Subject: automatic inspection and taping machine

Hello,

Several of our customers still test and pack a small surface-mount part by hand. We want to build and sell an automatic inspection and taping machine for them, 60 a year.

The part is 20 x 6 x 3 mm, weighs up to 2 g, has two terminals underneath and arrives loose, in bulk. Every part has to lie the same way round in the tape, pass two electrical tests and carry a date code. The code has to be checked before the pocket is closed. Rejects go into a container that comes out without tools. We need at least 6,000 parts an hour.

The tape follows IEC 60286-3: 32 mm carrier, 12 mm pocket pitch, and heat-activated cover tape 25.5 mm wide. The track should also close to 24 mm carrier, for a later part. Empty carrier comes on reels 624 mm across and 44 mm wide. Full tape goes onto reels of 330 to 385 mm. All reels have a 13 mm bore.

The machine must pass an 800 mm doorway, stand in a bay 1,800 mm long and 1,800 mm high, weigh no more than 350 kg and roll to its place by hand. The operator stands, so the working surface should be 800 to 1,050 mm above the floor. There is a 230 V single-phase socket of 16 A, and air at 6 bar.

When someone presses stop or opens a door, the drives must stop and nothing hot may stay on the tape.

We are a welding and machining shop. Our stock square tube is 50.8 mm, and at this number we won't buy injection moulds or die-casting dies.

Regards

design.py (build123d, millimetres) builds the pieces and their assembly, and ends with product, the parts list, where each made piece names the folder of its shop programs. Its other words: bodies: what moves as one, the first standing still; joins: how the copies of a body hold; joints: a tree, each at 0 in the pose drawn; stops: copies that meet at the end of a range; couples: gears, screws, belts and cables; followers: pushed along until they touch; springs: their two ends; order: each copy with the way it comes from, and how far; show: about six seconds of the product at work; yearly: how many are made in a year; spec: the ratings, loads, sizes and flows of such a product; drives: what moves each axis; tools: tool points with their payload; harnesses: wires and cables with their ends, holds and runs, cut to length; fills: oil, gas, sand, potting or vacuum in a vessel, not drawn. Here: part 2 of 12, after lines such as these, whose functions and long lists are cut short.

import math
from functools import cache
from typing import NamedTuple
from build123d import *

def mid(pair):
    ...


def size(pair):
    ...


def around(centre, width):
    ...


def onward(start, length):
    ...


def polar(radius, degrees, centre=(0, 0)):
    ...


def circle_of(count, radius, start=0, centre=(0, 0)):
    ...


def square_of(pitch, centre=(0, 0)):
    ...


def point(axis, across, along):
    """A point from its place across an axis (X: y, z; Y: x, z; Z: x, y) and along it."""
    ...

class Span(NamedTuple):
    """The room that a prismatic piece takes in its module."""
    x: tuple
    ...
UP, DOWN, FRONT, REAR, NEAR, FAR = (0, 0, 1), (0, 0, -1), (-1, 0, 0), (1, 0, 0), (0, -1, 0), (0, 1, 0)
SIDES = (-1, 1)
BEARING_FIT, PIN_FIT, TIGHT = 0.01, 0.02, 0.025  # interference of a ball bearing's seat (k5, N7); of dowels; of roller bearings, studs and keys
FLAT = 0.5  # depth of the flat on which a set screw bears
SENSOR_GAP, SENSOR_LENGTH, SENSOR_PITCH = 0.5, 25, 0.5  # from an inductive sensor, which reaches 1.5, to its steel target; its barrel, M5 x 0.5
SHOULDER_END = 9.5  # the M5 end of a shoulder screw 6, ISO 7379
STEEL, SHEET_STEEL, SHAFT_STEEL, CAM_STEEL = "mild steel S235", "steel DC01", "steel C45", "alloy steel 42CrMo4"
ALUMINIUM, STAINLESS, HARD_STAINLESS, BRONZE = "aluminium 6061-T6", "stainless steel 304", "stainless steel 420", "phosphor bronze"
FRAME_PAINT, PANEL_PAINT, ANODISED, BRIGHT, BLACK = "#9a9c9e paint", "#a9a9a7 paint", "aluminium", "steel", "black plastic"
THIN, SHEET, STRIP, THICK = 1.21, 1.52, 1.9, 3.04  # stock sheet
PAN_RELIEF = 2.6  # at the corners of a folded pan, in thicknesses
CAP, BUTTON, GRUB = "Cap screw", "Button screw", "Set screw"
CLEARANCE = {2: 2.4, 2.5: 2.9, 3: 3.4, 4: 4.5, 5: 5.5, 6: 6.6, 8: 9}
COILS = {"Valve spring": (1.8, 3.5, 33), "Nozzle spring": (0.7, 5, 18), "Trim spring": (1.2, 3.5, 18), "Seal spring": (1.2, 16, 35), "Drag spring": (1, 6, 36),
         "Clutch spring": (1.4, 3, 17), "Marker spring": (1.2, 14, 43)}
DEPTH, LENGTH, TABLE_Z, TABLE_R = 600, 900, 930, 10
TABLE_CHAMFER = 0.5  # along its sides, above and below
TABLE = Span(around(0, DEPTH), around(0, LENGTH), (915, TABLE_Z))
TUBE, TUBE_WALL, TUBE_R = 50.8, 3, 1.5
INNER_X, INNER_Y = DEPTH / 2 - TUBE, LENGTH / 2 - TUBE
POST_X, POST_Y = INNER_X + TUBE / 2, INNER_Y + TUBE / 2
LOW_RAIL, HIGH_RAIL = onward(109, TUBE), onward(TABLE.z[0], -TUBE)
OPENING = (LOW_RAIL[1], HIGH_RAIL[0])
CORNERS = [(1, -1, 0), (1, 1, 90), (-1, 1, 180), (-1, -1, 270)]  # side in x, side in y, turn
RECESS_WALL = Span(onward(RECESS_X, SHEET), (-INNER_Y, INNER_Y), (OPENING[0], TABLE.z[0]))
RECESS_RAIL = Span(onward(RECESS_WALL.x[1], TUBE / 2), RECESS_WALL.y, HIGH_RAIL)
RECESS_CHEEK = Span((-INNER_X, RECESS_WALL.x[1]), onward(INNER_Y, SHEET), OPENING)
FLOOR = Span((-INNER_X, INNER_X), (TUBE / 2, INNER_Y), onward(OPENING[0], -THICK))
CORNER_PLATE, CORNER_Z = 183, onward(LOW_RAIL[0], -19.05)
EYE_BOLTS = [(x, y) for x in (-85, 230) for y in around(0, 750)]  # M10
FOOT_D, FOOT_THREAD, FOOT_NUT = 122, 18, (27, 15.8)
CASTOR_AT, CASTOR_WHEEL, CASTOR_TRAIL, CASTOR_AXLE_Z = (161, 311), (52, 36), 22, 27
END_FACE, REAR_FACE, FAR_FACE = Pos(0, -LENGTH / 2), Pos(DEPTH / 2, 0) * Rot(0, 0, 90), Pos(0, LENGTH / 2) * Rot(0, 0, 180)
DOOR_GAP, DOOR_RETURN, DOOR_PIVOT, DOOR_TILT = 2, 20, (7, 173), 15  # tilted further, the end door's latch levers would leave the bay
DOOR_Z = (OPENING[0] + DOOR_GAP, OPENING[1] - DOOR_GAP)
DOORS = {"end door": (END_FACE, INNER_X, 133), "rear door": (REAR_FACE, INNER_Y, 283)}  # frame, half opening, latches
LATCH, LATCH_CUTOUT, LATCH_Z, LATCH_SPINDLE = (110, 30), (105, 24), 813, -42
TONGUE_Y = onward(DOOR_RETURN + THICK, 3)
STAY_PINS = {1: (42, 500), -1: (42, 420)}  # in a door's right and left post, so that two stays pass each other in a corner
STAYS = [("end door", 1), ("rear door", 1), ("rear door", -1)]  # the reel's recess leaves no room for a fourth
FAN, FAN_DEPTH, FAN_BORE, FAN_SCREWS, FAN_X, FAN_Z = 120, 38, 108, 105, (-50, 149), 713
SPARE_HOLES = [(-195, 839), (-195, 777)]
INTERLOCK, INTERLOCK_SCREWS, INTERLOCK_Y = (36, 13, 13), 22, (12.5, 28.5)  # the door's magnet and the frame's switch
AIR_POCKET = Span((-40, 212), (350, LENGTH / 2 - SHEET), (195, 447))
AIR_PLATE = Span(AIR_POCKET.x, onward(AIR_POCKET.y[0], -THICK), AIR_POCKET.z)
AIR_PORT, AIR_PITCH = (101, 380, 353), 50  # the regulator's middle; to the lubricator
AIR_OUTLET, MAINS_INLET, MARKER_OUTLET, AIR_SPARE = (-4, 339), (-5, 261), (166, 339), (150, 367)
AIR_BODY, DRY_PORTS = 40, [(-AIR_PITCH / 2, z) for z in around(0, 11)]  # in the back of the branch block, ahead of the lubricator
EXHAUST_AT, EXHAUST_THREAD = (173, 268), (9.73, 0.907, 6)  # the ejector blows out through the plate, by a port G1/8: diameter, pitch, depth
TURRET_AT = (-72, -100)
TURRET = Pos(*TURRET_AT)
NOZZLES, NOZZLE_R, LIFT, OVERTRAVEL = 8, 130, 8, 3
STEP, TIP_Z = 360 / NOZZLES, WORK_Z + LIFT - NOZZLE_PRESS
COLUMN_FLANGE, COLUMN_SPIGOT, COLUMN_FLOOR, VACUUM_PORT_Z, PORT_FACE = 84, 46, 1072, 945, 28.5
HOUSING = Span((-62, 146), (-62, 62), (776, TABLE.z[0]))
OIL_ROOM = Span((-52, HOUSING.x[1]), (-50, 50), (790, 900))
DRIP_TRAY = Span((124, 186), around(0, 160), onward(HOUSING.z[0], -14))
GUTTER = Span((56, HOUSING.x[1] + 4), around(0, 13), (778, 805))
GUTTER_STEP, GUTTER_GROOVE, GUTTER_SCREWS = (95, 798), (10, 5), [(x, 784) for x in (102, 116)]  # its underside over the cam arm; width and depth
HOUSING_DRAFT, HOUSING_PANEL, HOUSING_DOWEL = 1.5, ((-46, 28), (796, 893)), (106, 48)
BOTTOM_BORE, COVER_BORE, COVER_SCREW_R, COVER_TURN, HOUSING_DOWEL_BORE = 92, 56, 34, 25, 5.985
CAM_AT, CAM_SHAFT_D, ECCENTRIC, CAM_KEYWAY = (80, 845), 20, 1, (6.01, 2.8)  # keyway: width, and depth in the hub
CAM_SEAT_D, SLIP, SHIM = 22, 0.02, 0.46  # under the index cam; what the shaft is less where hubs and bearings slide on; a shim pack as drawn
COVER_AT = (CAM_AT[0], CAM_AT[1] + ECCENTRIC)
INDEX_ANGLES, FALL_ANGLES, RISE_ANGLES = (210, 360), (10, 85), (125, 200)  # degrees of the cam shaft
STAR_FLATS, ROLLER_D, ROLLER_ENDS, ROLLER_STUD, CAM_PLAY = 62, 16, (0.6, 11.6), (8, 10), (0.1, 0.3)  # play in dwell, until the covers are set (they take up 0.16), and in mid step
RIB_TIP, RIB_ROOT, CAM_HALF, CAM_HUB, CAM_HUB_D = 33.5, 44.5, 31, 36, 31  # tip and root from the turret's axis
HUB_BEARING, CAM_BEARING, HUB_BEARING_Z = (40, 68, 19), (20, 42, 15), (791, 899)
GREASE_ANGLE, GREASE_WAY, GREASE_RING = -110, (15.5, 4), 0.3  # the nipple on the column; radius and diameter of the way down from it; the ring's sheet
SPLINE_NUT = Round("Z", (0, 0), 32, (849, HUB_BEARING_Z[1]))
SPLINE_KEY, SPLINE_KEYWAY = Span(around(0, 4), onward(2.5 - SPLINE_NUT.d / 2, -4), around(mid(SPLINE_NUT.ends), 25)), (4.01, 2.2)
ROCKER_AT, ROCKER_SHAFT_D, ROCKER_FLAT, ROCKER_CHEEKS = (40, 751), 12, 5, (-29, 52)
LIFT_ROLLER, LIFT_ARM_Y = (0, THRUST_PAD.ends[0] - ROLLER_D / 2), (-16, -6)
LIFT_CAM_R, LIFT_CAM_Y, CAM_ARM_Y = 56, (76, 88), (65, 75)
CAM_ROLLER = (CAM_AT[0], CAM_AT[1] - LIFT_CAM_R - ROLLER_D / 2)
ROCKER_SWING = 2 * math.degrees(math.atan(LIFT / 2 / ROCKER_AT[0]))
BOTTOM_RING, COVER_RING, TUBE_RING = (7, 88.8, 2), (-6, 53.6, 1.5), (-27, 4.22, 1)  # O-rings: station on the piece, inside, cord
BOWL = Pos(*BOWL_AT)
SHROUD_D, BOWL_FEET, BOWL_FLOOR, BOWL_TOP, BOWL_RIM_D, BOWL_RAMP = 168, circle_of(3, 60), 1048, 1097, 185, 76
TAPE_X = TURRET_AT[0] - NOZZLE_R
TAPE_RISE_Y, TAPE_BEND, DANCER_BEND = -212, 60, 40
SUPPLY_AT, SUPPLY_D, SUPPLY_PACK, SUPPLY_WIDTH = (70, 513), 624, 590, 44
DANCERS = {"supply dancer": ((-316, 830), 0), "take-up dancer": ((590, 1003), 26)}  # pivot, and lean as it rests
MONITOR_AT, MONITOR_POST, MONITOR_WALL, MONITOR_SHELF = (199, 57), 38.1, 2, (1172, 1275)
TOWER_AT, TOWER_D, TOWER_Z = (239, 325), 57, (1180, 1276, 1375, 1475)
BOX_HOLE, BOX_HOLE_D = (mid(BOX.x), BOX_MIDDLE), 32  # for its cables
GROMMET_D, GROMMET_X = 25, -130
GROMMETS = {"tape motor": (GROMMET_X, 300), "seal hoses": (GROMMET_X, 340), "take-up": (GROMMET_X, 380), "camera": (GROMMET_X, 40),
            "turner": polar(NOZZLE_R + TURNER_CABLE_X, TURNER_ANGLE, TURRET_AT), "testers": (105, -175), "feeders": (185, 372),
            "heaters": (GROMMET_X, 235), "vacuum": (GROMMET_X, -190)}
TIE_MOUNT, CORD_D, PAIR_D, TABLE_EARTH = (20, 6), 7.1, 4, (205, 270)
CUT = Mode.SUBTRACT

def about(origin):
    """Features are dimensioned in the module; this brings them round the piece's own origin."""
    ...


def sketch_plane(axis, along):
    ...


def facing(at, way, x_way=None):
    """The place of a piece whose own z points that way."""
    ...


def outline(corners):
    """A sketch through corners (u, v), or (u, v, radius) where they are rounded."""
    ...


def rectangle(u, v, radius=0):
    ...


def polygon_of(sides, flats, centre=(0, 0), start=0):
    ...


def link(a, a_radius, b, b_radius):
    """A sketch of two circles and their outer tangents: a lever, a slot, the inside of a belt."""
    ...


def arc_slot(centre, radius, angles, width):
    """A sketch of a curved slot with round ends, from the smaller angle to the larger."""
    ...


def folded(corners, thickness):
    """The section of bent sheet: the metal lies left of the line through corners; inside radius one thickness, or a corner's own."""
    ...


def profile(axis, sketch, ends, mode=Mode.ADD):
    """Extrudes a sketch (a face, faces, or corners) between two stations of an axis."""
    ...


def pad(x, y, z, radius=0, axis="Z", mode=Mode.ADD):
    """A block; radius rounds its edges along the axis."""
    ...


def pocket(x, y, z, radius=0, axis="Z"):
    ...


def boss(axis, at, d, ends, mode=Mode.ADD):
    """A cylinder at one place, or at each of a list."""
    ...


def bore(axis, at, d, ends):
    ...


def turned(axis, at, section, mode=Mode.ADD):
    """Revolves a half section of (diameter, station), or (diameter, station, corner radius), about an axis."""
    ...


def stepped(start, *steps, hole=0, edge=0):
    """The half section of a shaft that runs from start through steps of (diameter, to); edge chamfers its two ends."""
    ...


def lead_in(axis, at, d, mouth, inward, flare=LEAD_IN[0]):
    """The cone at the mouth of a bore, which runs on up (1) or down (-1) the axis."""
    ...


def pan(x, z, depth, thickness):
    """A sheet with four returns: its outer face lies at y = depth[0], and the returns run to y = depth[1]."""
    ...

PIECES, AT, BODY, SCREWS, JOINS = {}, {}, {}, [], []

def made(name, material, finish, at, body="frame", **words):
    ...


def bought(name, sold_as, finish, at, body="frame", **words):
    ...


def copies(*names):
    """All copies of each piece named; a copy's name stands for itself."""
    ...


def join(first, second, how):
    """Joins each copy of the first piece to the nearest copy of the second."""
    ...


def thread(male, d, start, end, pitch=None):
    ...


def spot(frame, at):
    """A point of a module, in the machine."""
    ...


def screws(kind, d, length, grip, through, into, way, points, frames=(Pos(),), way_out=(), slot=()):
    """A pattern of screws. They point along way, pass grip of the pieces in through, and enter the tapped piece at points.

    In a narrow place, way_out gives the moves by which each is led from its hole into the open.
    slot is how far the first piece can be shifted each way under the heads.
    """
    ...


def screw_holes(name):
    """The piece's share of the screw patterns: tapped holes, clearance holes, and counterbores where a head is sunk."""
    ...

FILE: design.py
@cache
def make_set_screw(d, length):
    with BuildPart() as part:
        turned("Z", (0, 0), stepped(-length, (d, 0), edge=0.12 * d))
        profile("Z", polygon_of(6, d / 2), (-d / 2, 0), CUT)
    return part.part


def hex_nut(d, flats, height):
    with BuildPart() as part:
        profile("Z", polygon_of(6, flats), (0, height))
        turned("Z", (0, 0), stepped(0, (1.2 * flats, height), hole=d, edge=0.11 * flats), Mode.INTERSECT)
    return part.part


def ring(inside, outside, width):
    with BuildPart() as part:
        with BuildSketch():
            Circle(outside / 2)
            Circle(inside / 2, mode=CUT)
        extrude(amount=width)
    return part.part


def coil_spring(name, outside, length):
    return ring(outside - 2 * COILS[name][0], outside, length)


def o_ring(inside, cord):
    with BuildPart() as part:
        Torus((inside + cord) / 2, cord / 2)
    return part.part


def o_ring_groove(axis, at, station, inside, cord):
    """The groove for an O-ring in a spigot."""
    turned(axis, at, rectangle((inside, inside + 2 * cord), around(station, 1.3 * cord)), CUT)


def dowel(d, length):
    with BuildPart() as part:
        turned("Z", (0, 0), stepped(0, (d, length), edge=d / 10))
    return part.part


def motor_shaft(d, length, flat):
    """Its end has a flat toward +x."""
    with BuildPart() as part:
        turned("Z", (0, 0), stepped(0, (d, length), edge=d / 20))
        pocket(onward(d / 2, -FLAT), around(0, d), onward(length, -flat))
    return part.part


def shoulder_screw(length):
    """Shoulder 6 from z = 0 up, M5 below."""
    with BuildPart() as part:
        turned("Z", (0, 0), stepped(-SHOULDER_END, (5, 0), (6, length), (10, length + 4.5), edge=0.5))
        profile("Z", polygon_of(6, 3), (length + 2, length + 4.5), CUT)
    return part.part


SHOULDER_THREAD = [thread(True, 5, (0, 0, 0), (0, 0, -SHOULDER_END))]


def inductive_sensor(reach):
    """A barrel M5 x 0.5 with its lock nut; the face stands reach beyond the nut's seat."""
    with BuildPart() as part:
        boss("Z", (0, 0), 5, onward(reach, -SENSOR_LENGTH))
        profile("Z", polygon_of(6, 7), (-2.5, 0))
    return part.part


def proximity_switch(name, at, reach, body="frame"):
    return bought(name, "inductive sensor M5 x 0.5, range 1.5, 24 V", "nickel", at, body, grams=4, threads=[thread(True, 5, (0, 0, 0), (0, 0, reach), SENSOR_PITCH)])


def toothed_pulley(teeth, outside, groove, width, hole, hub, flange=0):
    """A stock timing pulley about z, its teeth from 0 to width; hub is (diameter, to)."""
    with BuildPart() as part:
        with BuildSketch():
            Circle(outside / 2)
            with PolarLocations(outside / 2 - groove / 6, teeth):
                Circle(groove / 2, mode=CUT)
        extrude(amount=width)
        if flange:
            boss("Z", (0, 0), flange, (-1, 0))
            boss("Z", (0, 0), flange, (width, width + 1))
        boss("Z", (0, 0), hub[0], (width, hub[1]))
        bore("Z", (0, 0), hole, (-1, hub[1]))
    return part.part


def belt_loop(axis, a, a_d, b, b_d, thickness, ends):
    profile(axis, link(a, a_d / 2 + thickness, b, b_d / 2 + thickness), ends)
    profile(axis, link(a, a_d / 2, b, b_d / 2), ends, CUT)


# ======================================================================================================================
# Frame, panels and doors
# ======================================================================================================================

def tube(axis, length, width=TUBE):
    profile(axis, rectangle(around(0, width), around(0, TUBE), TUBE_R), around(0, length))
    profile(axis, rectangle(around(0, width - 2 * TUBE_WALL), around(0, TUBE - 2 * TUBE_WALL)), around(0, length), CUT)


@made("Bottom end rail", STEEL, FRAME_PAINT, [Pos(0, s * POST_Y, mid(LOW_RAIL)) for s in SIDES])
def make_bottom_end_rail():
    with BuildPart() as part:
        tube("X", DEPTH - 2 * STRIP)
        bore("Z", [(s * POST_X, 0) for s in SIDES], FOOT_THREAD + 4, (-TUBE / 2, 0))  # the feet wind up 13 into these, to roll on the castors
    return part.part


@made("Top end rail", STEEL, FRAME_PAINT, [Pos(0, s * POST_Y, mid(HIGH_RAIL)) for s in SIDES])
def make_top_end_rail():
    with BuildPart() as part:
        tube("X", DEPTH - 2 * STRIP)
        screw_holes("Top end rail")
    return part.part


@made("Tube cap", STEEL, FRAME_PAINT,
      [Pos(sx * (DEPTH - STRIP) / 2, sy * POST_Y, mid(z)) for z in (LOW_RAIL, HIGH_RAIL) for sy in SIDES for sx in SIDES])
def make_tube_cap():
    with BuildPart() as part:
        pad(around(0, STRIP), around(0, TUBE), around(0, TUBE), TUBE_R, "X")
    return part.part


@made("Post", STEEL, FRAME_PAINT, [Pos(sx * POST_X, sy * POST_Y, mid(OPENING)) * Rot(0, 0, turn) for sx, sy, turn in CORNERS])
def make_post():
    with BuildPart() as part:
        tube("Z", size(OPENING))
        for inward, z in (DOOR_PIVOT, STAY_PINS[1]):  # M5 for the doors' pins; where unused they vent the tube
            bore("X", (inward - TUBE / 2, z - mid(OPENING)), 5, (-TUBE / 2, 0))
        for inward, z in (DOOR_PIVOT, STAY_PINS[-1]):
            bore("Y", (TUBE / 2 - inward, z - mid(OPENING)), 5, (0, TUBE / 2))
    return part.part


@made("Bottom long rail", STEEL, FRAME_PAINT, [Pos(s * POST_X, 0, mid(LOW_RAIL)) for s in SIDES])
def make_bottom_long_rail():
    with BuildPart() as part:
        tube("Y", 2 * INNER_Y)
    return part.part


@made("Top long rail", STEEL, FRAME_PAINT, Pos(POST_X, 0, mid(HIGH_RAIL)))
def make_top_long_rail():
    with BuildPart() as part:
        tube("Y", 2 * INNER_Y)
        screw_holes("Top long rail")
    return part.part


@made("Recess rail", STEEL, FRAME_PAINT, Pos(mid(RECESS_RAIL.x), 0, mid(HIGH_RAIL)))
def make_recess_rail():
    with BuildPart() as part:
        tube("Y", 2 * INNER_Y, size(RECESS_RAIL.x))
        screw_holes("Recess rail")
    return part.part


@made("Cross rail", STEEL, FRAME_PAINT, Pos(0, 0, mid(LOW_RAIL)))
def make_cross_rail():
    with BuildPart() as part:
        tube("X", 2 * INNER_X)
    return part.part


@made("Floor panel", STEEL, PANEL_PAINT, [Pos(0, s * mid(FLOOR.y), FLOOR.z[0]) for s in SIDES])
def make_floor_panel():
    with BuildPart() as part:
        with about(FLOOR.origin):
            pad(*FLOOR)
        screw_holes("Floor panel")
    return part.part


@made("Recess wall", SHEET_STEEL, PANEL_PAINT, RECESS_WALL.origin)
def make_recess_wall():
    with BuildPart() as part:
        with about(RECESS_WALL.origin):
            pad(*RECESS_WALL)
            bore("X", SUPPLY_AT, 20, RECESS_WALL.x)
            dancer_holes(*DANCERS["supply dancer"], RECESS_WALL.x, 1.2)
    return part.part


@made("Recess cheek", SHEET_STEEL, PANEL_PAINT, [Pos(mid(RECESS_CHEEK.x), s * mid(RECESS_CHEEK.y), OPENING[0]) for s in SIDES])
def make_recess_cheek():
    with BuildPart() as part, about(RECESS_CHEEK.origin):
        pad(*RECESS_CHEEK)
    return part.part


@made("Corner plate", STEEL, FRAME_PAINT, [Pos(sx * POST_X, sy * POST_Y, CORNER_Z[0]) * Rot(0, 0, turn) for sx, sy, turn in CORNERS],
      threads=[thread(False, FOOT_THREAD, (0, 0, 0), (0, 0, size(CORNER_Z)))])
def make_corner_plate():
    through = (0, size(CORNER_Z))
    with BuildPart() as part:
        pad(onward(TUBE / 2, -CORNER_PLATE), onward(-TUBE / 2, CORNER_PLATE), through, 6)
        bore("Z", (0, 0), FOOT_THREAD, through)
        bore("Z", (CASTOR_AT[0] - POST_X, POST_Y - CASTOR_AT[1]), 12, through)  # M12 for the castor's stem
    return part.part


@bought("Levelling foot", "levelling foot 120, M18 stud", "zinc steel", [Pos(sx * POST_X, sy * POST_Y) for sx, sy, _ in CORNERS],
        grams=950, threads=[thread(True, FOOT_THREAD, (0, 0, 61), (0, 0, CORNER_Z[1] - 1))])
def make_levelling_foot():
    with BuildPart() as part:
        turned("Z", (0, 0), [(0, 0), (FOOT_D, 0), (118, 17), (115, 17), (114, 21), (78, 21), (42, 45), (0, 45)])
        for side in SIDES:
            pocket(around(0, 11), onward(side * 26, side * 16), (21, 40), 5)  # seats for anchor bolts
        profile("Z", polygon_of(6, FOOT_NUT[0]), (45, 61))
        boss("Z", (0, 0), FOOT_THREAD, (61, CORNER_Z[1] - 1))
    return part.part


@bought("Foot nut", "hexagon nut M18", "zinc steel", [at * Pos(0, 0, CORNER_Z[0] - FOOT_NUT[1]) for at in AT["Levelling foot"]],
        grams=49, threads=[thread(False, FOOT_THREAD, (0, 0, 0), (0, 0, FOOT_NUT[1]))])
def make_foot_nut():
    return hex_nut(FOOT_THREAD, *FOOT_NUT)


@bought("Castor fork", "swivel castor 52, M12 stem", "zinc steel",
        [Pos(sx * CASTOR_AT[0], sy * CASTOR_AT[1]) * Rot(0, 0, 90 - 90 * sy) for sx, sy, _ in CORNERS],
        grams=420, threads=[thread(True, 12, (0, 0, CORNER_Z[0]), (0, 0, CORNER_Z[1] - 1))])
def make_castor_fork():
    top = CORNER_Z[0]
    with BuildPart() as part:
        turned("Z", (0, 0), [(0, 40), (63, 40), (63, 78), (58, 80), (58, 85), (70, 87), (70, top), (0, top)])
        profile("X", link((0, 55), 20, (CASTOR_TRAIL, CASTOR_AXLE_Z), 11), around(0, 46))
        turned("X", (CASTOR_TRAIL, CASTOR_AXLE_Z), stepped(-30, (16, 30), edge=3))
        profile("Y", [(-19, 0), (19, 0), (19, 55), (0, 61), (-19, 55)], around(0, 120), CUT)
        boss("X", (CASTOR_TRAIL, CASTOR_AXLE_Z), 10, around(0, 46))
        boss("Z", (0, 0), 12, (top, CORNER_Z[1] - 1))
    return part.part


@bought("Castor wheel", "swivel castor 52, M12 stem", "grey plastic", [at * Pos(0, CASTOR_TRAIL, CASTOR_AXLE_Z) for at in AT["Castor fork"]], grams=90)
def make_castor_wheel():
    d, half = CASTOR_WHEEL[0], CASTOR_WHEEL[1] / 2
    with BuildPart() as part:
        turned("X", (0, 0), [(10.1, -half), (d, -half, 4), (d, half, 4), (10.1, half)])
    return part.part


TAPE_WINDOW = rectangle(around(TAPE_X, 48), onward(TAPE_RISE_Y, -58), 8)  # the carrier tape comes up here, clear all through the dancer's swing


def table_chamfers(over=1):
    """Axis, section and ends of the chamfer along each edge of the table; the sections reach over into the air."""
    reach = TABLE_CHAMFER + over
    return [(axis, [(u + out * over, z + up * over), (u - out * reach, z + up * over), (u + out * over, z - up * reach)], ends)
            for axis, across, ends in (("X", TABLE.y, TABLE.x), ("Y", TABLE.x, TABLE.y)) for out, u in zip(SIDES, across) for up, z in zip(SIDES, TABLE.z)]


@made("Top plate", STEEL, "nickel", TABLE.origin)
def make_top_plate():
    with BuildPart() as part:
        with about(TABLE.origin):
            pad(*TABLE, TABLE_R)
            for edge in table_chamfers():
                profile(*edge, CUT)
            bore("Z", TURRET_AT, COLUMN_FLANGE + 0.1, TABLE.z)
            bore("Z", tuple(spot(TURRET, HOUSING_DOWEL)[:2]), 6.02, onward(TABLE.z[0], 10))
            profile("Z", TAPE_WINDOW, TABLE.z, CUT)
            bore("Z", [MONITOR_AT, TOWER_AT, *GROMMETS.values()], GROMMET_D, TABLE.z)
            bore("Z", BOX_HOLE, BOX_HOLE_D, TABLE.z)
            bore("Z", EYE_BOLTS, 10, TABLE.z)
            bore("Z", [tuple(spot(BOWL, at)[:2]) for at in BOWL_FEET], 6, TABLE.z)  # M6
            bore("Z", TABLE_EARTH, 6, onward(TABLE.z[0], 10))  # M6
        screw_holes("Top plate")
    return part.part


screws(CAP, 6, 16, 8, ["Top plate"], "Top end rail", DOWN, [(x, s * POST_Y, TABLE.z[0]) for s in SIDES for x in (-POST_X, 0, POST_X)])
screws(CAP, 6, 16, 8, ["Top plate"], "Top long rail", DOWN, [(POST_X, y, TABLE.z[0]) for y in around(0, 300)])
screws(CAP, 6, 16, 8, ["Top plate"], "Recess rail", DOWN, [(mid(RECESS_RAIL.x), y, TABLE.z[0]) for y in around(0, 300)])


def door_leaf(door):
    _, half, latches = DOORS[door]
    pan(around(0, 2 * (half - DOOR_GAP)), DOOR_Z, (0, DOOR_RETURN), SHEET)
    for side in SIDES:  # the door drops onto its pivots, and lifts off them when tilted
        profile("X", link(DOOR_PIVOT, 3.1, (DOOR_PIVOT[0], DOOR_Z[0]), 3.1), onward(side * half, -side * 5), CUT)
        pocket(onward(side * half, -side * 10), (0, DOOR_RETURN), onward(DOOR_Z[0], PAN_RELIEF * SHEET))
        pocket(around(side * latches, LATCH_CUTOUT[0]), (0, SHEET), around(LATCH_Z, LATCH_CUTOUT[1]))


SILL = Pos(0, 0, OPENING[0])


@made("End door", SHEET_STEEL, PANEL_PAINT, END_FACE * SILL, "end door")
def make_end_door():
    with BuildPart() as part:
        with about(SILL):
            door_leaf("end door")
            bore("Y", [(x, FAN_Z) for x in FAN_X], FAN_BORE, (0, SHEET))
        screw_holes("End door")
    return part.part


@made("Rear door", SHEET_STEEL, PANEL_PAINT, REAR_FACE * SILL, "rear door")
def make_rear_door():  # only its latches stand out
    with BuildPart() as part:
        with about(SILL):
            door_leaf("rear door")
        screw_holes("Rear door")
    return part.part


@made("Far panel", SHEET_STEEL, PANEL_PAINT, FAR_FACE * SILL)
def make_far_panel():
    with BuildPart() as part:
        with about(SILL):
            pan((-INNER_X, INNER_X), OPENING, (0, DOOR_RETURN), SHEET)
            bore("Y", [(-x, FAN_Z) for x in FAN_X], FAN_BORE, (0, SHEET))
            bore("Y", [(-x, z) for x, z in SPARE_HOLES], 7, (0, SHEET))
            pocket([-x for x in AIR_POCKET.x], (0, SHEET), AIR_POCKET.z)
        screw_holes("Far panel")
    return part.part


@bought("Door pivot", "shoulder screw 6 x 4, M5", "blackened steel",
        [face * facing((s * half, *DOOR_PIVOT), (-s, 0, 0)) for face, half, _ in DOORS.values() for s in SIDES],
        grams=4, threads=SHOULDER_THREAD)
def make_door_pivot():
    return shoulder_screw(4)


@bought("Stay pin", "shoulder screw 6 x 8, M5", "blackened steel",
        [DOORS[door][0] * facing((s * DOORS[door][1], *STAY_PINS[s]), (-s, 0, 0)) for door, s in STAYS], grams=5, threads=SHOULDER_THREAD)
def make_stay_pin():
    return shoulder_screw(8)


STAY_PLACES = [DOORS[door][0] * Pos(s * (DOORS[door][1] - DOOR_GAP - SHEET - THICK / 2), *STAY_PINS[s]) for door, s in STAYS]


def door_stay(pin, top):
    """The tilted door hangs by this hook, which bears 1600 N; it is open below, so that the door lifts right off."""
    meets = Vector(DOOR_PIVOT) + (Vector(pin, top) - DOOR_PIVOT).rotate(Axis.Z, -DOOR_TILT)
    hook, low = meets.X + 3, meets.Y
    with BuildPart() as part, about(Pos(0, pin, top)):
        profile("X", [(4, low - 10), (DOOR_RETURN + 4, low - 10), (DOOR_RETURN + 4, top + 8, 6), (pin + 18, top + 8), (hook, low + 12, 3), (hook, low - 10, 2),
                      (hook + 16, low - 10, 6), (hook + 16, low + 30, 10), (pin + 22, top + 30), (4, top + 30)], around(0, THICK))
    return part.part


@made("Door stay", STEEL, PANEL_PAINT, STAY_PLACES[:2], list(DOORS))
def make_door_stay():
    return door_stay(*STAY_PINS[1])


@made("Low door stay", STEEL, PANEL_PAINT, STAY_PLACES[2], "rear door")
def make_low_door_stay():
    return door_stay(*STAY_PINS[-1])


for copy in copies("Door stay", "Low door stay"):
    join(copy, BODY[copy].capitalize(), "weld")

LATCHES = [(door, face * Pos(s * latches + LATCH_SPINDLE, 0, LATCH_Z)) for door, (face, _, latches) in DOORS.items() for s in SIDES]
LATCH_BODIES = [f"latch {k + 1}" for k in range(len(LATCHES))]


@bought("Latch case", "flush lever latch 110 x 30 with lock", "chrome", [at for _, at in LATCHES], [door for door, _ in LATCHES], grams=130)
def make_latch_case():
    with BuildPart() as part:
        pad(around(-LATCH_SPINDLE, LATCH[0]), (-1.5, 0), around(0, LATCH[1]), 2, "Y")
        pad(around(-LATCH_SPINDLE, LATCH_CUTOUT[0]), (0, 18), around(0, LATCH_CUTOUT[1]))
        pad((70, 89), (-4, -1.5), around(0, 18), 2, "Y")  # release button
        bore("Y", (79.5, 0), 13, (-4, -3.4))  # lock barrel
        pocket(around(79.5, 8), (-4, -2), around(0, 1.5))
        bore("Y", (0, 0), 10.1, (-1.5, 18))
        profile("Y", arc_slot((0, 0), 8, (90, 180), 3), (15, 18), CUT)  # quarter turn
        screw_holes("Latch case")
    return part.part


@bought("Latch lever", "flush lever latch 110 x 30 with lock", "chrome", AT["Latch case"], LATCH_BODIES, grams=40)
def make_latch_lever():
    with BuildPart() as part:
        pad((-9, 67), (-4, -1.55), around(0, 18), 3, "Y")
        bore("Y", (14, 0), 10, (-4, -3.2))
        pocket((4, 5), (-4, -3), around(0, 18))
        turned("Y", (0, 0), stepped(-2, (10, 18.05), (20, TONGUE_Y[0])))
        boss("Y", (0, 8), 3, (15.5, 19))
        pad(around(0, 8), (TONGUE_Y[0], TONGUE_Y[0] + 1.5), around(0, 8))
        screw_holes("Latch lever")
    return part.part


@bought("Latch tongue", "latch cam 45, square 8", "zinc steel", AT["Latch case"], LATCH_BODIES, grams=20)
def make_latch_tongue():
    with BuildPart() as part:
        profile("Y", link((0, 0), 10, (0, 38), 8), TONGUE_Y)
        pocket(around(0, 8), (TONGUE_Y[0], TONGUE_Y[0] + 1.5), around(0, 8))
        screw_holes("Latch tongue")
    return part.part


@bought("Latch bracket", "clamping bracket for flush latch", "zinc steel", AT["Latch case"], [door for door, _ in LATCHES], grams=38)
def make_latch_bracket():
    with BuildPart() as part:
        profile("X", folded([(SHEET, -15.5), (19.5, -15.5), (19.5, 15.5), (SHEET, 15.5)], 1.5), (30, 80))
        screw_holes("Latch bracket")
    return part.part


FROM_LATCH = [(60, 0, 0), (0, 60, 0), (0, 0, 150)]
screws(BUTTON, 4, 8, 1.5, ["Latch bracket"], "Latch case", NEAR, [(x, 18, 0) for x in (55, 72)], AT["Latch case"])
screws(BUTTON, 4, 8, 1.5, ["Latch tongue"], "Latch lever", NEAR, [(0, TONGUE_Y[0] + 1.5, 0)], AT["Latch case"], way_out=FROM_LATCH)


@made("Door keeper", STEEL, FRAME_PAINT, [at * Pos(0, DOOR_RETURN, OPENING[1] - LATCH_Z) for _, at in LATCHES])
def make_door_keeper():  # the door shuts on it and the latch's tongue goes behind it
    with BuildPart() as part:
        pad(around(0, 50), (0, THICK), (-18, 0))
    return part.part


def interlock_half(name):
    with BuildPart() as part:
        pad(around(0, INTERLOCK[0]), around(0, INTERLOCK[1]), (-INTERLOCK[2], 0), 2)
        screw_holes(name)
    return part.part


@bought("Door magnet", "coded actuator 36 x 13 for a magnetic interlock", "red plastic",
        [face * Pos(0, INTERLOCK_Y[0], DOOR_Z[1] - SHEET) for face, _, _ in DOORS.values()], list(DOORS), grams=14)
def make_door_magnet():
    return interlock_half("Door magnet")


@bought("Door switch", "coded magnetic safety switch 36 x 13, 24 V, two contacts", "red plastic",
        [face * Pos(0, INTERLOCK_Y[1], OPENING[1]) for face, _, _ in DOORS.values()], grams=16)
def make_door_switch():
    return interlock_half("Door switch")


for k, (leaf, rail) in enumerate((("End door", "Top end rail"), ("Rear door", "Top long rail"))):
    for name, carrier in (("Door magnet", leaf), ("Door switch", rail)):
        screws(BUTTON, 3, 16, INTERLOCK[2], [name], carrier, UP, [(x, 0, 0) for x in around(0, INTERLOCK_SCREWS)], [AT[name][k]],
               way_out=[(0, -150, 0)] * (carrier == rail))

FANS = [facing((x, s * (LENGTH / 2 - SHEET), FAN_Z), (0, -s, 0), REAR) for s in SIDES for x in FAN_X]
FAN_CARRIERS = ["end door"] * 2 + ["frame"] * 2


@bought("Fan frame", "fan 120 x 38, motor 230 V 18 W", "grey paint", FANS, FAN_CARRIERS, grams=380)
def make_fan_frame():
    with BuildPart() as part:
        boss("Z", (0, 0), FAN - 2, (0, FAN_DEPTH))
        for flange in ((0, 5), (FAN_DEPTH - 5, FAN_DEPTH)):
            pad(around(0, FAN), around(0, FAN), flange, 6)
        bore("Z", (0, 0), FAN - 5, (0, FAN_DEPTH))
        profile("Z", [link(polar(57, a), 1.8, polar(-57, a), 1.8) for a in (45, 135)], (FAN_DEPTH - 3, FAN_DEPTH))  # struts
        turned("Z", (0, 0), stepped(10, (40, FAN_DEPTH - 4), (58, FAN_DEPTH)))  # stator
        screw_holes("Fan frame")
    return part.part


@bought("Fan rotor", "fan 120 x 38, motor 230 V 18 W", "light grey plastic", FANS, [f"fan {k + 1}" for k in range(len(FANS))], grams=150)
def make_fan_rotor():
    with BuildPart() as part:
        with Locations((0, 0, 18)), PolarLocations(40, 5, 54):
            Box(32, 42, 1.5, rotation=(32, 0, 0))
        boss("Z", (0, 0), FAN - 8, (0, FAN_DEPTH), Mode.INTERSECT)
        turned("Z", (0, 0), [(0, 3), (58, 3, 3), (58, FAN_DEPTH - 5), (0, FAN_DEPTH - 5)])
        bore("Z", (0, 0), 40.1, (9.95, FAN_DEPTH))
    return part.part


@bought("Fan guard", "wire finger guard 120", "chrome", [at * side for side in (Pos(0, 0, -SHEET) * Rot(180, 0, 0), Pos(0, 0, FAN_DEPTH)) for at in FANS],
        2 * FAN_CARRIERS, grams=26)
def make_fan_guard():
    eyes = square_of(FAN_SCREWS)
    with BuildPart() as part:
        profile("Z", [link(eyes[k], 0.9, eyes[3 - k], 0.9) for k in (0, 1)], (0, 1.6))
        boss("Z", eyes, 8, (0, 1.6))
        for d in range(16, 113, 16):
            turned("Z", (0, 0), rectangle(around(d, 2.6), (1.4, 2.7)))
        screw_holes("Fan guard")
    return part.part


screws(BUTTON, 4, 8, SHEET + 1.6, ["Fan guard", "End door"], "Fan frame", UP, [(*at, 0) for at in square_of(FAN_SCREWS)], FANS[:2])
screws(BUTTON, 4, 8, SHEET + 1.6, ["Fan guard", "Far panel"], "Fan frame", UP, [(*at, 0) for at in square_of(FAN_SCREWS)], FANS[2:])
screws(BUTTON, 4, 6, 1.6, ["Fan guard"], "Fan frame", DOWN, [(*at, FAN_DEPTH) for at in square_of(FAN_SCREWS)], FANS)


@made("Air pocket", SHEET_STEEL, PANEL_PAINT, AIR_POCKET.origin)
def make_air_pocket():
    x, y, z = AIR_POCKET
    with BuildPart() as part:
        with about(AIR_POCKET.origin):
            pan(around(mid(x), size(x) + 2 * SHEET), around(mid(z), size(z) + 2 * SHEET), y, SHEET)
            pocket((x[0] + 18, x[1] - 18), onward(y[0], SHEET), (z[0] + 8, z[1] - 10))
        screw_holes("Air pocket")
    return part.part


@made("Air plate", STEEL, PANEL_PAINT, AIR_PLATE.origin)
def make_air_plate():
    with BuildPart() as part:
        with about(AIR_PLATE.origin):
            pad(*AIR_PLATE, 3, "Y")
            bore("Y", [AIR_OUTLET, MARKER_OUTLET, EXHAUST_AT], 16.2, AIR_PLATE.y)
            low, high = [(AIR_PORT[0] + x, AIR_PORT[2] + z) for x, z in DRY_PORTS]
            profile("Y", link(low, 5.5, high, 5.5), AIR_PLATE.y, CUT)
            bore("Y", MAINS_INLET, 20.4, AIR_PLATE.y)
            bore("Y", AIR_SPARE, 5, AIR_PLATE.y)
        screw_holes("Air plate")
    return part.part


@bought("Air unit", "filter regulator, branch block and lubricator G1/4 with gauge and bracket, 1 MPa", "aluminium", Pos(*AIR_PORT), grams=700,
        threads=[thread(False, 13.16, (x, 0, 0), (x + way, 0, 0), 1.337) for x, way in ((20, -10), (-AIR_PITCH - 20, 10))])
def make_air_unit():
    oiler, back = (-AIR_PITCH, 0), AIR_PLATE.y[1] - AIR_PORT[1]
    with BuildPart() as part:
        for at in ((0, 0), oiler):  # bowls with their ribbed collars
            turned("Z", at, [(0, -93), (11, -93), (11, -84), (36, -84, 12), (36, -42), (39, -42), (39, -10), (0, -10)])
            bore("Z", circle_of(10, 20.3, 0, at), 4, (-42, -30))
            for d, z in ((39, -24), (36, -67)):  # seams
                turned("Z", at, rectangle(around(d, 2.4), around(z, 1)), CUT)
            pad(around(at[0], AIR_BODY), around(0, AIR_BODY), (-11, 11), 5)
        pad(around(-AIR_PITCH / 2, AIR_PITCH - AIR_BODY), (-AIR_BODY / 2, 15), (-11, 11))  # branch block
        for at in DRY_PORTS:
            turned("Y", at, stepped(-AIR_BODY / 2, (5, 5 - AIR_BODY / 2), (3, 0)), CUT)
        bore("Z", (-AIR_PITCH / 2, 0), 4, around(0, 16))
        turned("Z", (0, 0), stepped(-105, (4, -98), (9, -93)))  # drain
        turned("Z", (0, 0), stepped(11, (38, 22), (40, 30), (34, 36), (30, 62), edge=3))  # bonnet, ring nut, knob
        bore("Z", circle_of(12, 15.5), 3, (38, 62))
        bore("Z", circle_of(20, 20.3), 2, (25, 30))
        turned("Z", oiler, stepped(11, (22, 14), (30, 22), (12, 30), edge=2))  # sight dome
        bore("Z", circle_of(10, 15.5, 0, oiler), 3, (14, 22))
        boss("Y", (-5, 0), 14, (18, 24))
        turned("Y", (-5, 0), [(0, 24), (42, 24), (42, 44), (38, 44), (38, 42), (0, 42)])  # gauge
        profile("Y", link((-1, -4), 1.2, (-17, 12), 0.4), (42, 43))
        profile("Y", [link(polar(15, angle, (-5, 0)), 0.3, polar(18, angle, (-5, 0)), 0.3) for angle in range(-45, 226, 27)], (41.7, 42), CUT)  # its ticks
        profile("X", folded([(-10, 24), (back + 2, 24), (back + 2, 38)], 2), (-38, 16))  # bracket
        bore("X", (0, 0), 13.16, (10, 20))
        bore("X", (0, 0), 13.16, (-AIR_PITCH - 20, -AIR_PITCH - 10))
        bore("X", (0, 0), 6, (-AIR_PITCH - 10, 10))
        screw_holes("Air unit")
    return part.part


@bought("Air inlet fitting", "push-in fitting G1/4 for hose 8", "nickel", facing(Vector(AIR_PORT) + (20, 0, 0), REAR), grams=20,
        threads=[thread(True, 13.16, (0, 0, 0), (0, 0, -8), 1.337)])
def make_air_inlet_fitting():
    with BuildPart() as part:
        turned("Z", (0, 0), stepped(-8, (13.16, 0), (15, 18), (11, 20), (14, 22)))
        profile("Z", polygon_of(6, 17), (4, 15))
        turned("Z", (0, 0), stepped(-8, (6, 8), (8, 22)), CUT)
    return part.part


@bought("Air inlet hose", "PU hose 8 x 5", "white plastic", Pos(*AIR_PORT) * Pos(28, 0, 0), grams=5, material="TPU")
def make_air_inlet_hose():  # it goes on to the shop's air line
    with BuildPart() as part:
        with BuildLine(Plane.XZ):
            FilletPolyline((0, 0), (44, 0), (44, -87), radius=18)
        with BuildSketch(Plane.YZ):
            Circle(4)
            Circle(2.5, mode=CUT)
        sweep()
    return part.part


screws(BUTTON, 4, 6, SHEET, ["Air pocket"], "Air plate", NEAR,
       [(x, AIR_POCKET.y[0], z) for x in around(mid(AIR_POCKET.x), 230) for z in around(mid(AIR_POCKET.z), 210)], slot=(0, 0, 4))
screws(BUTTON, 4, 6, 2, ["Air unit"], "Air plate", NEAR, [(AIR_PORT[0] - x, AIR_PLATE.y[1], AIR_PORT[2] + 32) for x in (23, 32)])

# The frame is MIG welded; the panels are stitch welded into it.
for rail in ("Bottom end rail", "Top end rail"):
    join("Post", rail, "weld")
for k, cap in enumerate(copies("Tube cap")):
    join(cap, "Bottom end rail" if k < 4 else "Top end rail", "weld")
for k in (1, 2):
    join("Bottom long rail", f"Bottom end rail-{k}", "weld")
    join("Top long rail", f"Top end rail-{k}", "weld")
    join("Recess rail", f"Top end rail-{k}", "weld")
    join("Cross rail", f"Bottom long rail-{k}", "weld")
    join("Floor panel", f"Bottom long rail-{k}", "weld")
    join(f"Door keeper-{k}", "Top end rail-1", "weld")
    join(f"Door keeper-{k + 2}", "Top long rail", "weld")
    join("Far panel", f"Post-{k + 1}", "weld")
for pair in [("Corner plate", "Bottom end rail"), ("Floor panel", "Cross rail"), ("Recess wall", "Recess rail"), ("Floor panel", "Recess wall"),
             ("Recess cheek", "Recess wall"), ("Recess cheek", "Post"), ("Air pocket", "Far panel")]:
    join(*pair, "weld")
join("Air inlet hose", "Air inlet fitting", "press")


# ======================================================================================================================
# Indexer: one servo turns a globoidal cam, which steps the turret, and a plate cam, which lets it dip
# ======================================================================================================================

def cycloid(angle, angles):
    """How far a cycloidal move has come at a cam angle (0 to 1), and its rate for each degree."""
    u = min(max((angle - angles[0]) / size(angles), 0), 1)
    return u - math.sin(math.tau * u) / math.tau, (1 - math.cos(math.tau * u)) / size(angles)


def rib_section(angle):
    """The corners of the globoidal cam's rib where the two rollers that straddle it touch at this cam angle."""
    done, rate = cycloid(angle % 360, INDEX_ANGLES)
    middle, corners = -STEP * (angle // 360 + done), []
    play = CAM_PLAY[0] + size(CAM_PLAY) * rate * size(INDEX_ANGLES) / 2  # the flanks are eased where the rollers change over
    for side, reach in ((1, RIB_TIP), (1, RIB_ROOT + 2), (-1, RIB_ROOT + 2), (-1, RIB_TIP)):
        roller = middle + side * STEP / 2
        centre = Vector(*polar(reach, roller, (-CAM_AT[0], 0)))
        normal = Vector(*polar(-centre.X, roller + 90), -reach * STEP * rate).normalized()
        corners.append((centre - normal * side * (ROLLER_D / 2 + play)).rotate(Axis.Y, -angle))
    return corners


def lift_cam_point(angle):
    """Where the rocker's roller touches the lift cam at this cam angle."""
    def roller(a):
        swing = ROCKER_SWING * (cycloid(a, FALL_ANGLES)[0] - cycloid(a, RISE_ANGLES)[0])
        return (Vector(ROCKER_AT) - CAM_AT + (Vector(CAM_ROLLER) - ROCKER_AT).rotate(Axis.Z, swing)).rotate(Axis.Z, a)
    return roller(angle) + (roller(angle + 0.01) - roller(angle - 0.01)).normalized().rotate(Axis.Z, 90) * (ROLLER_D / 2)


def on_cam_shaft(y):
    return TURRET * Pos(CAM_AT[0], y, CAM_AT[1])

def on_turret(z):
    return TURRET * Pos(0, 0, z)


def cam_bore(d, ends):
    bore("Y", (0, 0), d, ends)
    pocket(around(0, CAM_KEYWAY[0]), ends, (0, d / 2 + CAM_KEYWAY[1]))  # DIN 6885


def taper_ring(sizes, cone):
    """The cone with its rollers, or the cup, of a taper roller bearing; the cone's back is at z = 0."""
    inside, outside, width = sizes
    race = [(mid(sizes) + 6, 0), (mid(sizes), width)]
    with BuildPart() as part:
        if cone:
            turned("Z", (0, 0), [(inside, width), (inside, 0), *[(d - 0.06, z) for d, z in race]])
        else:
            turned("Z", (0, 0), [(outside, width), (outside, 0), *race])
    return part.part


def housing_panels():
    """The sunk panel that is cast in each side."""
    face = sketch_plane("Y", HOUSING.y[1] - 4) * outline(rectangle(*HOUSING_PANEL, 8))
    panel = Solid.extrude_taper(face if face.normal_at().Y > 0 else -face, (0, 12, 0), -8)
    panel = panel.fillet(3, panel.edges().group_by(Axis.Y)[0])
    return [panel, panel.mirror(Plane.XZ)]


@cache
def oil_room(beyond=0):
    """The room that the core leaves; its upper corners are filled for the table's screws."""
    x, (near, far), (floor, roof) = OIL_ROOM
    with BuildPart(mode=Mode.PRIVATE) as room:
        profile("X", [(near, floor, 6), (far, floor, 6), (far, roof, 20), (near, roof, 20)], (x[0], x[1] + beyond))
        profile("Z", link((-16, 0), 39, (0, 0), 39), (HUB_BEARING_Z[1] - HUB_BEARING[2], roof + 1), CUT)  # boss of the upper bearing
        root = room.edges(Select.NEW)
        fillet(root + (room.edges().group_by(Axis.X)[0] - root), 4)
        for side in SIDES:
            turned("Y", COVER_AT, [(0, side * far), (88, side * far), (80, side * (far - 4)), (0, side * (far - 4))], CUT)  # and of each cover
    return room.part


HOUSING_BORES = [(BOTTOM_BORE, OIL_ROOM.z[0] + 6), (HUB_BEARING[1] - TIGHT, HUB_BEARING_Z[1]), (62, HUB_BEARING_Z[1] + 3), (COLUMN_SPIGOT, HOUSING.z[1])]


@made("Indexer housing", "cast iron", "dark grey paint", TURRET * HOUSING.origin)
def make_indexer_housing():  # parted at y = 0; only its front stays as cast
    x, y, z = HOUSING
    crown, room = x[0] - y[1] * math.tan(math.radians(HOUSING_DRAFT)), oil_room()
    with BuildPart() as part:
        with about(HOUSING.origin):
            profile("Z", rectangle(x, y) + [(crown, 0)], z)
            add([room, *housing_panels()], mode=CUT)
            turned("Z", (0, 0), stepped(z[0], *HOUSING_BORES), CUT)
            bore("Y", COVER_AT, COVER_BORE, y)
            lead_in("Z", (0, 0), BOTTOM_BORE, z[0], 1)  # for the covers' O-rings
            for side, face in zip(SIDES, y):
                lead_in("Y", COVER_AT, COVER_BORE, face, -side)
            bore("Z", HOUSING_DOWEL, HOUSING_DOWEL_BORE, onward(z[1], -10))
        screw_holes("Indexer housing")
    return part.part


@bought("Housing dowel", "ISO2338 6x16", BRIGHT, TURRET * Pos(*HOUSING_DOWEL, HOUSING.z[1] - 9))
def make_housing_dowel():
    return dowel(6, 16)


GASKET = Span(onward(HOUSING.x[1], 1), HOUSING.y, (HOUSING.z[0], HOUSING.z[1] - 1))
SIDE_COVER = Span(onward(GASKET.x[1] - 0.15, 6.35), GASKET.y, GASKET.z)  # it squeezes the gasket
OIL_PORTS = {"Oil plug": (10, 1, -48), "Sight glass": (16, 1.5, -8), "Breather": (10, 1, 42)}  # thread, pitch, height over the cam shaft
OIL_PORT_Y = -38  # past the servo's square body, beside its encoder cap, where they are seen and reached from the rear door


def oil_port(name, sold_as, finish, grams):
    d, pitch, z = OIL_PORTS[name]
    return bought(name, sold_as, finish, TURRET * facing((SIDE_COVER.x[1], OIL_PORT_Y, CAM_AT[1] + z), REAR), grams=grams,
                  threads=[thread(True, d, (0, 0, 0), (0, 0, -7), pitch)])


@made("Cover gasket", "rubber NBR", "black rubber", TURRET * GASKET.origin)
def make_cover_gasket():
    with BuildPart() as part:
        with about(GASKET.origin):
            pad(*GASKET, 5, "X")
            pocket(GASKET.x, OIL_ROOM.y, OIL_ROOM.z, 6, "X")
        screw_holes("Cover gasket")
    return part.part


@made("Housing cover", STEEL, "dark grey paint", TURRET * SIDE_COVER.origin)
def make_housing_cover():
    with BuildPart() as part:
        with about(SIDE_COVER.origin):
            pad(*SIDE_COVER, 5, "X")
            for d, _, z in OIL_PORTS.values():
                bore("X", (OIL_PORT_Y, CAM_AT[1] + z), d, SIDE_COVER.x)
        screw_holes("Housing cover")
    return part.part


@oil_port("Sight glass", "oil sight glass M16 x 1.5 with seal", "brass", 18)
def make_sight_glass():
    with BuildPart() as part:
        turned("Z", (0, 0), stepped(-7, (16, 0), (22, 2), edge=0.5))
        profile("Z", polygon_of(6, 19), (2, 7))
        bore("Z", (0, 0), 11, (-7, 3))
        bore("Z", (0, 0), 13, (5, 7))
    return part.part


@oil_port("Breather", "breather plug M10 x 1 with sintered filter", "brass", 9)
def make_breather():
    with BuildPart() as part:
        turned("Z", (0, 0), stepped(-7, (10, 0), (11, 10), edge=0.8))
        profile("Z", polygon_of(6, 13), (0, 5))
        bore("Z", (0, 0), 4, (-7, 8))
        bore("X", (0, 7), 1.5, around(0, 11))
    return part.part


@oil_port("Oil plug", "screw plug M10 x 1 with seal", "brass", 7)
def make_oil_plug():
    with BuildPart() as part:
        turned("Z", (0, 0), stepped(-7, (10, 0), (14, 3), edge=0.5))
        profile("Z", polygon_of(6, 5), (-2, 3), CUT)
    return part.part


@made("Bottom cover", SHAFT_STEEL, "blackened steel", on_turret(HOUSING.z[0]))
def make_bottom_cover():
    seat, spigot = onward(HUB_BEARING_Z[0] - HOUSING.z[0], HUB_BEARING[2]), BOTTOM_BORE - 0.04
    with BuildPart() as part:
        turned("Z", (0, 0), [(0, -8), (117, -8), (118, -7.5), (118, -SHIM), (spigot, -SHIM), (spigot, 11), (spigot - 1.5, 13), (78, 13),
                             (78, seat[1] - 0.5), (77, seat[1]), (0, seat[1])])
        turned("Z", (0, 0), stepped(-8, (40, -3), (50, 4), (58, seat[0]), (HUB_BEARING[1] - TIGHT, seat[1])), CUT)
        o_ring_groove("Z", (0, 0), *BOTTOM_RING)
        screw_holes("Bottom cover")
    return part.part


@made("Eccentric cover", SHAFT_STEEL, "blackened steel", [on_cam_shaft(s * HOUSING.y[1]) * Rot(0, 0, 90 - 90 * s) for s in SIDES])
def make_eccentric_cover():  # turning the pair moves the cam up to 0.42 into the rollers, 0.16 on each flank, which preloads them
    inner = CAM_HUB - HOUSING.y[1]
    with BuildPart() as part:
        turned("Y", (0, ECCENTRIC), stepped(inner, (COVER_BORE - 0.06, SHIM), (80, 8), edge=0.5))
        turned("Y", (0, 0), stepped(inner, (CAM_BEARING[1] - TIGHT, inner + CAM_BEARING[2]), (35, -3), (24, 1), (32, 8)), CUT)
        o_ring_groove("Y", (0, ECCENTRIC), *COVER_RING)
        profile("Y", [arc_slot((0, ECCENTRIC), COVER_SCREW_R, around(angle, 2 * COVER_TURN), CLEARANCE[4]) for angle in range(45, 360, 90)], (0, 8), CUT)
    return part.part


@made("Bottom shim", STAINLESS, "stainless steel", on_turret(HOUSING.z[0] - SHIM))
def make_bottom_shim():  # the pack is chosen at assembly, to preload the hub's bearings by 0.02
    with BuildPart() as part:
        add(ring(BOTTOM_BORE + 0.5, 118, SHIM))
        screw_holes("Bottom shim")
    return part.part


@made("Cover shim", STAINLESS, "stainless steel", [at * facing((0, 0, ECCENTRIC), FAR, REAR) for at in AT["Eccentric cover"]])
def make_cover_shim():  # the two packs centre the cam on the rollers and preload its bearings by 0.02
    with BuildPart() as part:
        add(ring(COVER_BORE + 0.5, 80, SHIM))
        screw_holes("Cover shim")
    return part.part


@made("Drip tray", ALUMINIUM, ANODISED, TURRET * DRIP_TRAY.origin)
def make_drip_tray():  # keeps what weeps from the side cover, its plugs and the two gutters off the switchgear below
    x, y, z = DRIP_TRAY
    with BuildPart() as part:
        with about(DRIP_TRAY.origin):
            pad(x, y, z, 8)
            pocket((HOUSING.x[1] - 6, x[1] - 2), (y[0] + 2, y[1] - 2), (z[0] + 2, z[1]), 7)
        screw_holes("Drip tray")
    return part.part


@made("Drip gutter", ALUMINIUM, ANODISED, [TURRET * Pos(0, s * (HOUSING.y[1] + GUTTER.y[1])) * GUTTER.origin for s in SIDES])
def make_drip_gutter():  # lies close under a cam shaft seal and its cover, and empties into the tray
    (x, y, z), (step, under), (width, depth) = GUTTER, GUTTER_STEP, GUTTER_GROOVE
    with BuildPart() as part:
        with about(GUTTER.origin):
            profile("Y", [(x[0], z[1]), (x[0], under), (step, under, 7), (step, z[0]), (x[1], z[0]), (x[1], z[1])], y)
            profile("Z", link((x[0] + 2 + width / 2, 0), width / 2, (x[1], 0), width / 2), onward(z[1], -depth), CUT)
        screw_holes("Drip gutter")
    return part.part


@made("Follower hub", CAM_STEEL, BRIGHT, on_turret(CAM_AT[1]), "index")
def make_follower_hub():
    (low, high), seat, width = HUB_BEARING_Z, HUB_BEARING[0] + TIGHT, HUB_BEARING[2]
    with BuildPart() as part:
        profile("Z", polygon_of(NOZZLES, STAR_FLATS), around(0, 22))
        with about(Pos(0, 0, CAM_AT[1])):
            turned("Z", (0, 0), stepped(low - 20, (38, low), (seat, low + width), (48, high - width - GREASE_RING), (seat, high), edge=0.5))
            turned("Z", (0, 0), stepped(low - 20, (22, SPLINE_NUT.ends[0]), (SPLINE_NUT.d, high)), CUT)
            pocket(around(0, SPLINE_KEYWAY[0]), (-SPLINE_NUT.d / 2 - SPLINE_KEYWAY[1], 0), (SPLINE_KEY.z[0] - 1, high), 1)  # for a key DIN 6885
        with PolarLocations(STAR_FLATS / 2, NOZZLES, STEP / 2):
            bore("X", (0, 0), ROLLER_STUD[0], (-ROLLER_STUD[1] - 1, 0))
        screw_holes("Follower hub")
    return part.part


FOLLOWER_PLACES = [on_turret(CAM_AT[1]) * Rot(0, 0, STEP * (k + 0.5)) * facing((STAR_FLATS / 2, 0, 0), REAR) for k in range(NOZZLES)]
FOLLOWER_PLACES += [TURRET * facing(point("Y", at, y[1]), FAR) for at, y in ((LIFT_ROLLER, LIFT_ARM_Y), (CAM_ROLLER, CAM_ARM_Y))]


@bought("Cam follower", "needle cam follower 16 x 11, plain stud 8", BRIGHT, FOLLOWER_PLACES, ["index"] * NOZZLES + ["rocker"] * 2, grams=20)
def make_cam_follower():
    with BuildPart() as part:
        turned("Z", (0, 0), stepped(-ROLLER_STUD[1], (ROLLER_STUD[0] + TIGHT, 0), (12, ROLLER_ENDS[0]), (ROLLER_D, ROLLER_ENDS[1]), edge=0.4))
    return part.part


HUB_BEARINGS = [on_turret(HUB_BEARING_Z[0] + HUB_BEARING[2]) * Rot(180, 0, 0), on_turret(HUB_BEARING_Z[1] - HUB_BEARING[2])]
CAM_BEARINGS = [on_cam_shaft(s * CAM_HUB) * Rot(-90 * s, 0, 0) for s in SIDES]


@bought("Hub bearing cone", "taper roller bearing 32008", BRIGHT, HUB_BEARINGS, "index", grams=180)
def make_hub_bearing_cone():
    return taper_ring(HUB_BEARING, cone=True)


@bought("Hub bearing cup", "taper roller bearing 32008", BRIGHT, HUB_BEARINGS, grams=95)
def make_hub_bearing_cup():
    return taper_ring(HUB_BEARING, cone=False)


@bought("Grease ring", "sheet steel sealing ring for bearing 32008", "zinc steel", HUB_BEARINGS[1], "index", grams=6)
def make_grease_ring():  # clamped under the upper cone, it keeps the grease in that bearing, which the oil doesn't reach
    inside, rim, sheet = HUB_BEARING[0] + 0.1, HUB_BEARING[1] - 1.5, GREASE_RING
    with BuildPart() as part:
        turned("Z", (0, 0), [(inside, 0), (52, 0), (56, -1.2), (rim - 2 * sheet, -1.2), (rim - 2 * sheet, -0.1), (rim, -0.1), (rim, -1.2 - sheet),
                             (56, -1.2 - sheet), (52, -sheet), (inside, -sheet)])
    return part.part


@bought("Cam bearing cone", "taper roller bearing 32004", BRIGHT, CAM_BEARINGS, "cam shaft", grams=62)
def make_cam_bearing_cone():
    return taper_ring(CAM_BEARING, cone=True)


@bought("Cam bearing cup", "taper roller bearing 32004", BRIGHT, CAM_BEARINGS, grams=36)
def make_cam_bearing_cup():
    return taper_ring(CAM_BEARING, cone=False)


def lip_seal(inside, outside, width=7):
    with BuildPart() as part:
        turned("Z", (0, 0), [(inside + 2, 0), (outside, 0), (outside, width), (outside - 3, width), (outside - 3, 2), (inside + 4, 2),
                             (inside + 3, width - 1), (inside, width - 1), (inside, width - 2)])
    return part.part


@bought("Hub seal", "lip seal 38 x 50 x 7", "black rubber", on_turret(HOUSING.z[0] - 3), grams=12, material="rubber NBR")
def make_hub_seal():
    return lip_seal(38, 50)


@bought("Cam shaft seal", "lip seal 20 x 32 x 7", "black rubber", [on_cam_shaft(s * (HOUSING.y[1] + 8)) * Rot(90 * s, 0, 0) for s in SIDES],
        grams=7, material="rubber NBR")
def make_cam_shaft_seal():
    return lip_seal(CAM_SHAFT_D - SLIP, 32)


@bought("Bottom O-ring", "O-ring 88 x 2", "black rubber", on_turret(HOUSING.z[0] + BOTTOM_RING[0]), grams=1.1, material="rubber NBR")
def make_bottom_o_ring():
    return o_ring(*BOTTOM_RING[1:])


@bought("Cover O-ring", "O-ring 53 x 1.5", "black rubber", [at * facing((0, COVER_RING[0], ECCENTRIC), FAR) for at in AT["Eccentric cover"]],
        grams=0.4, material="rubber NBR")
def make_cover_o_ring():
    return o_ring(*COVER_RING[1:])
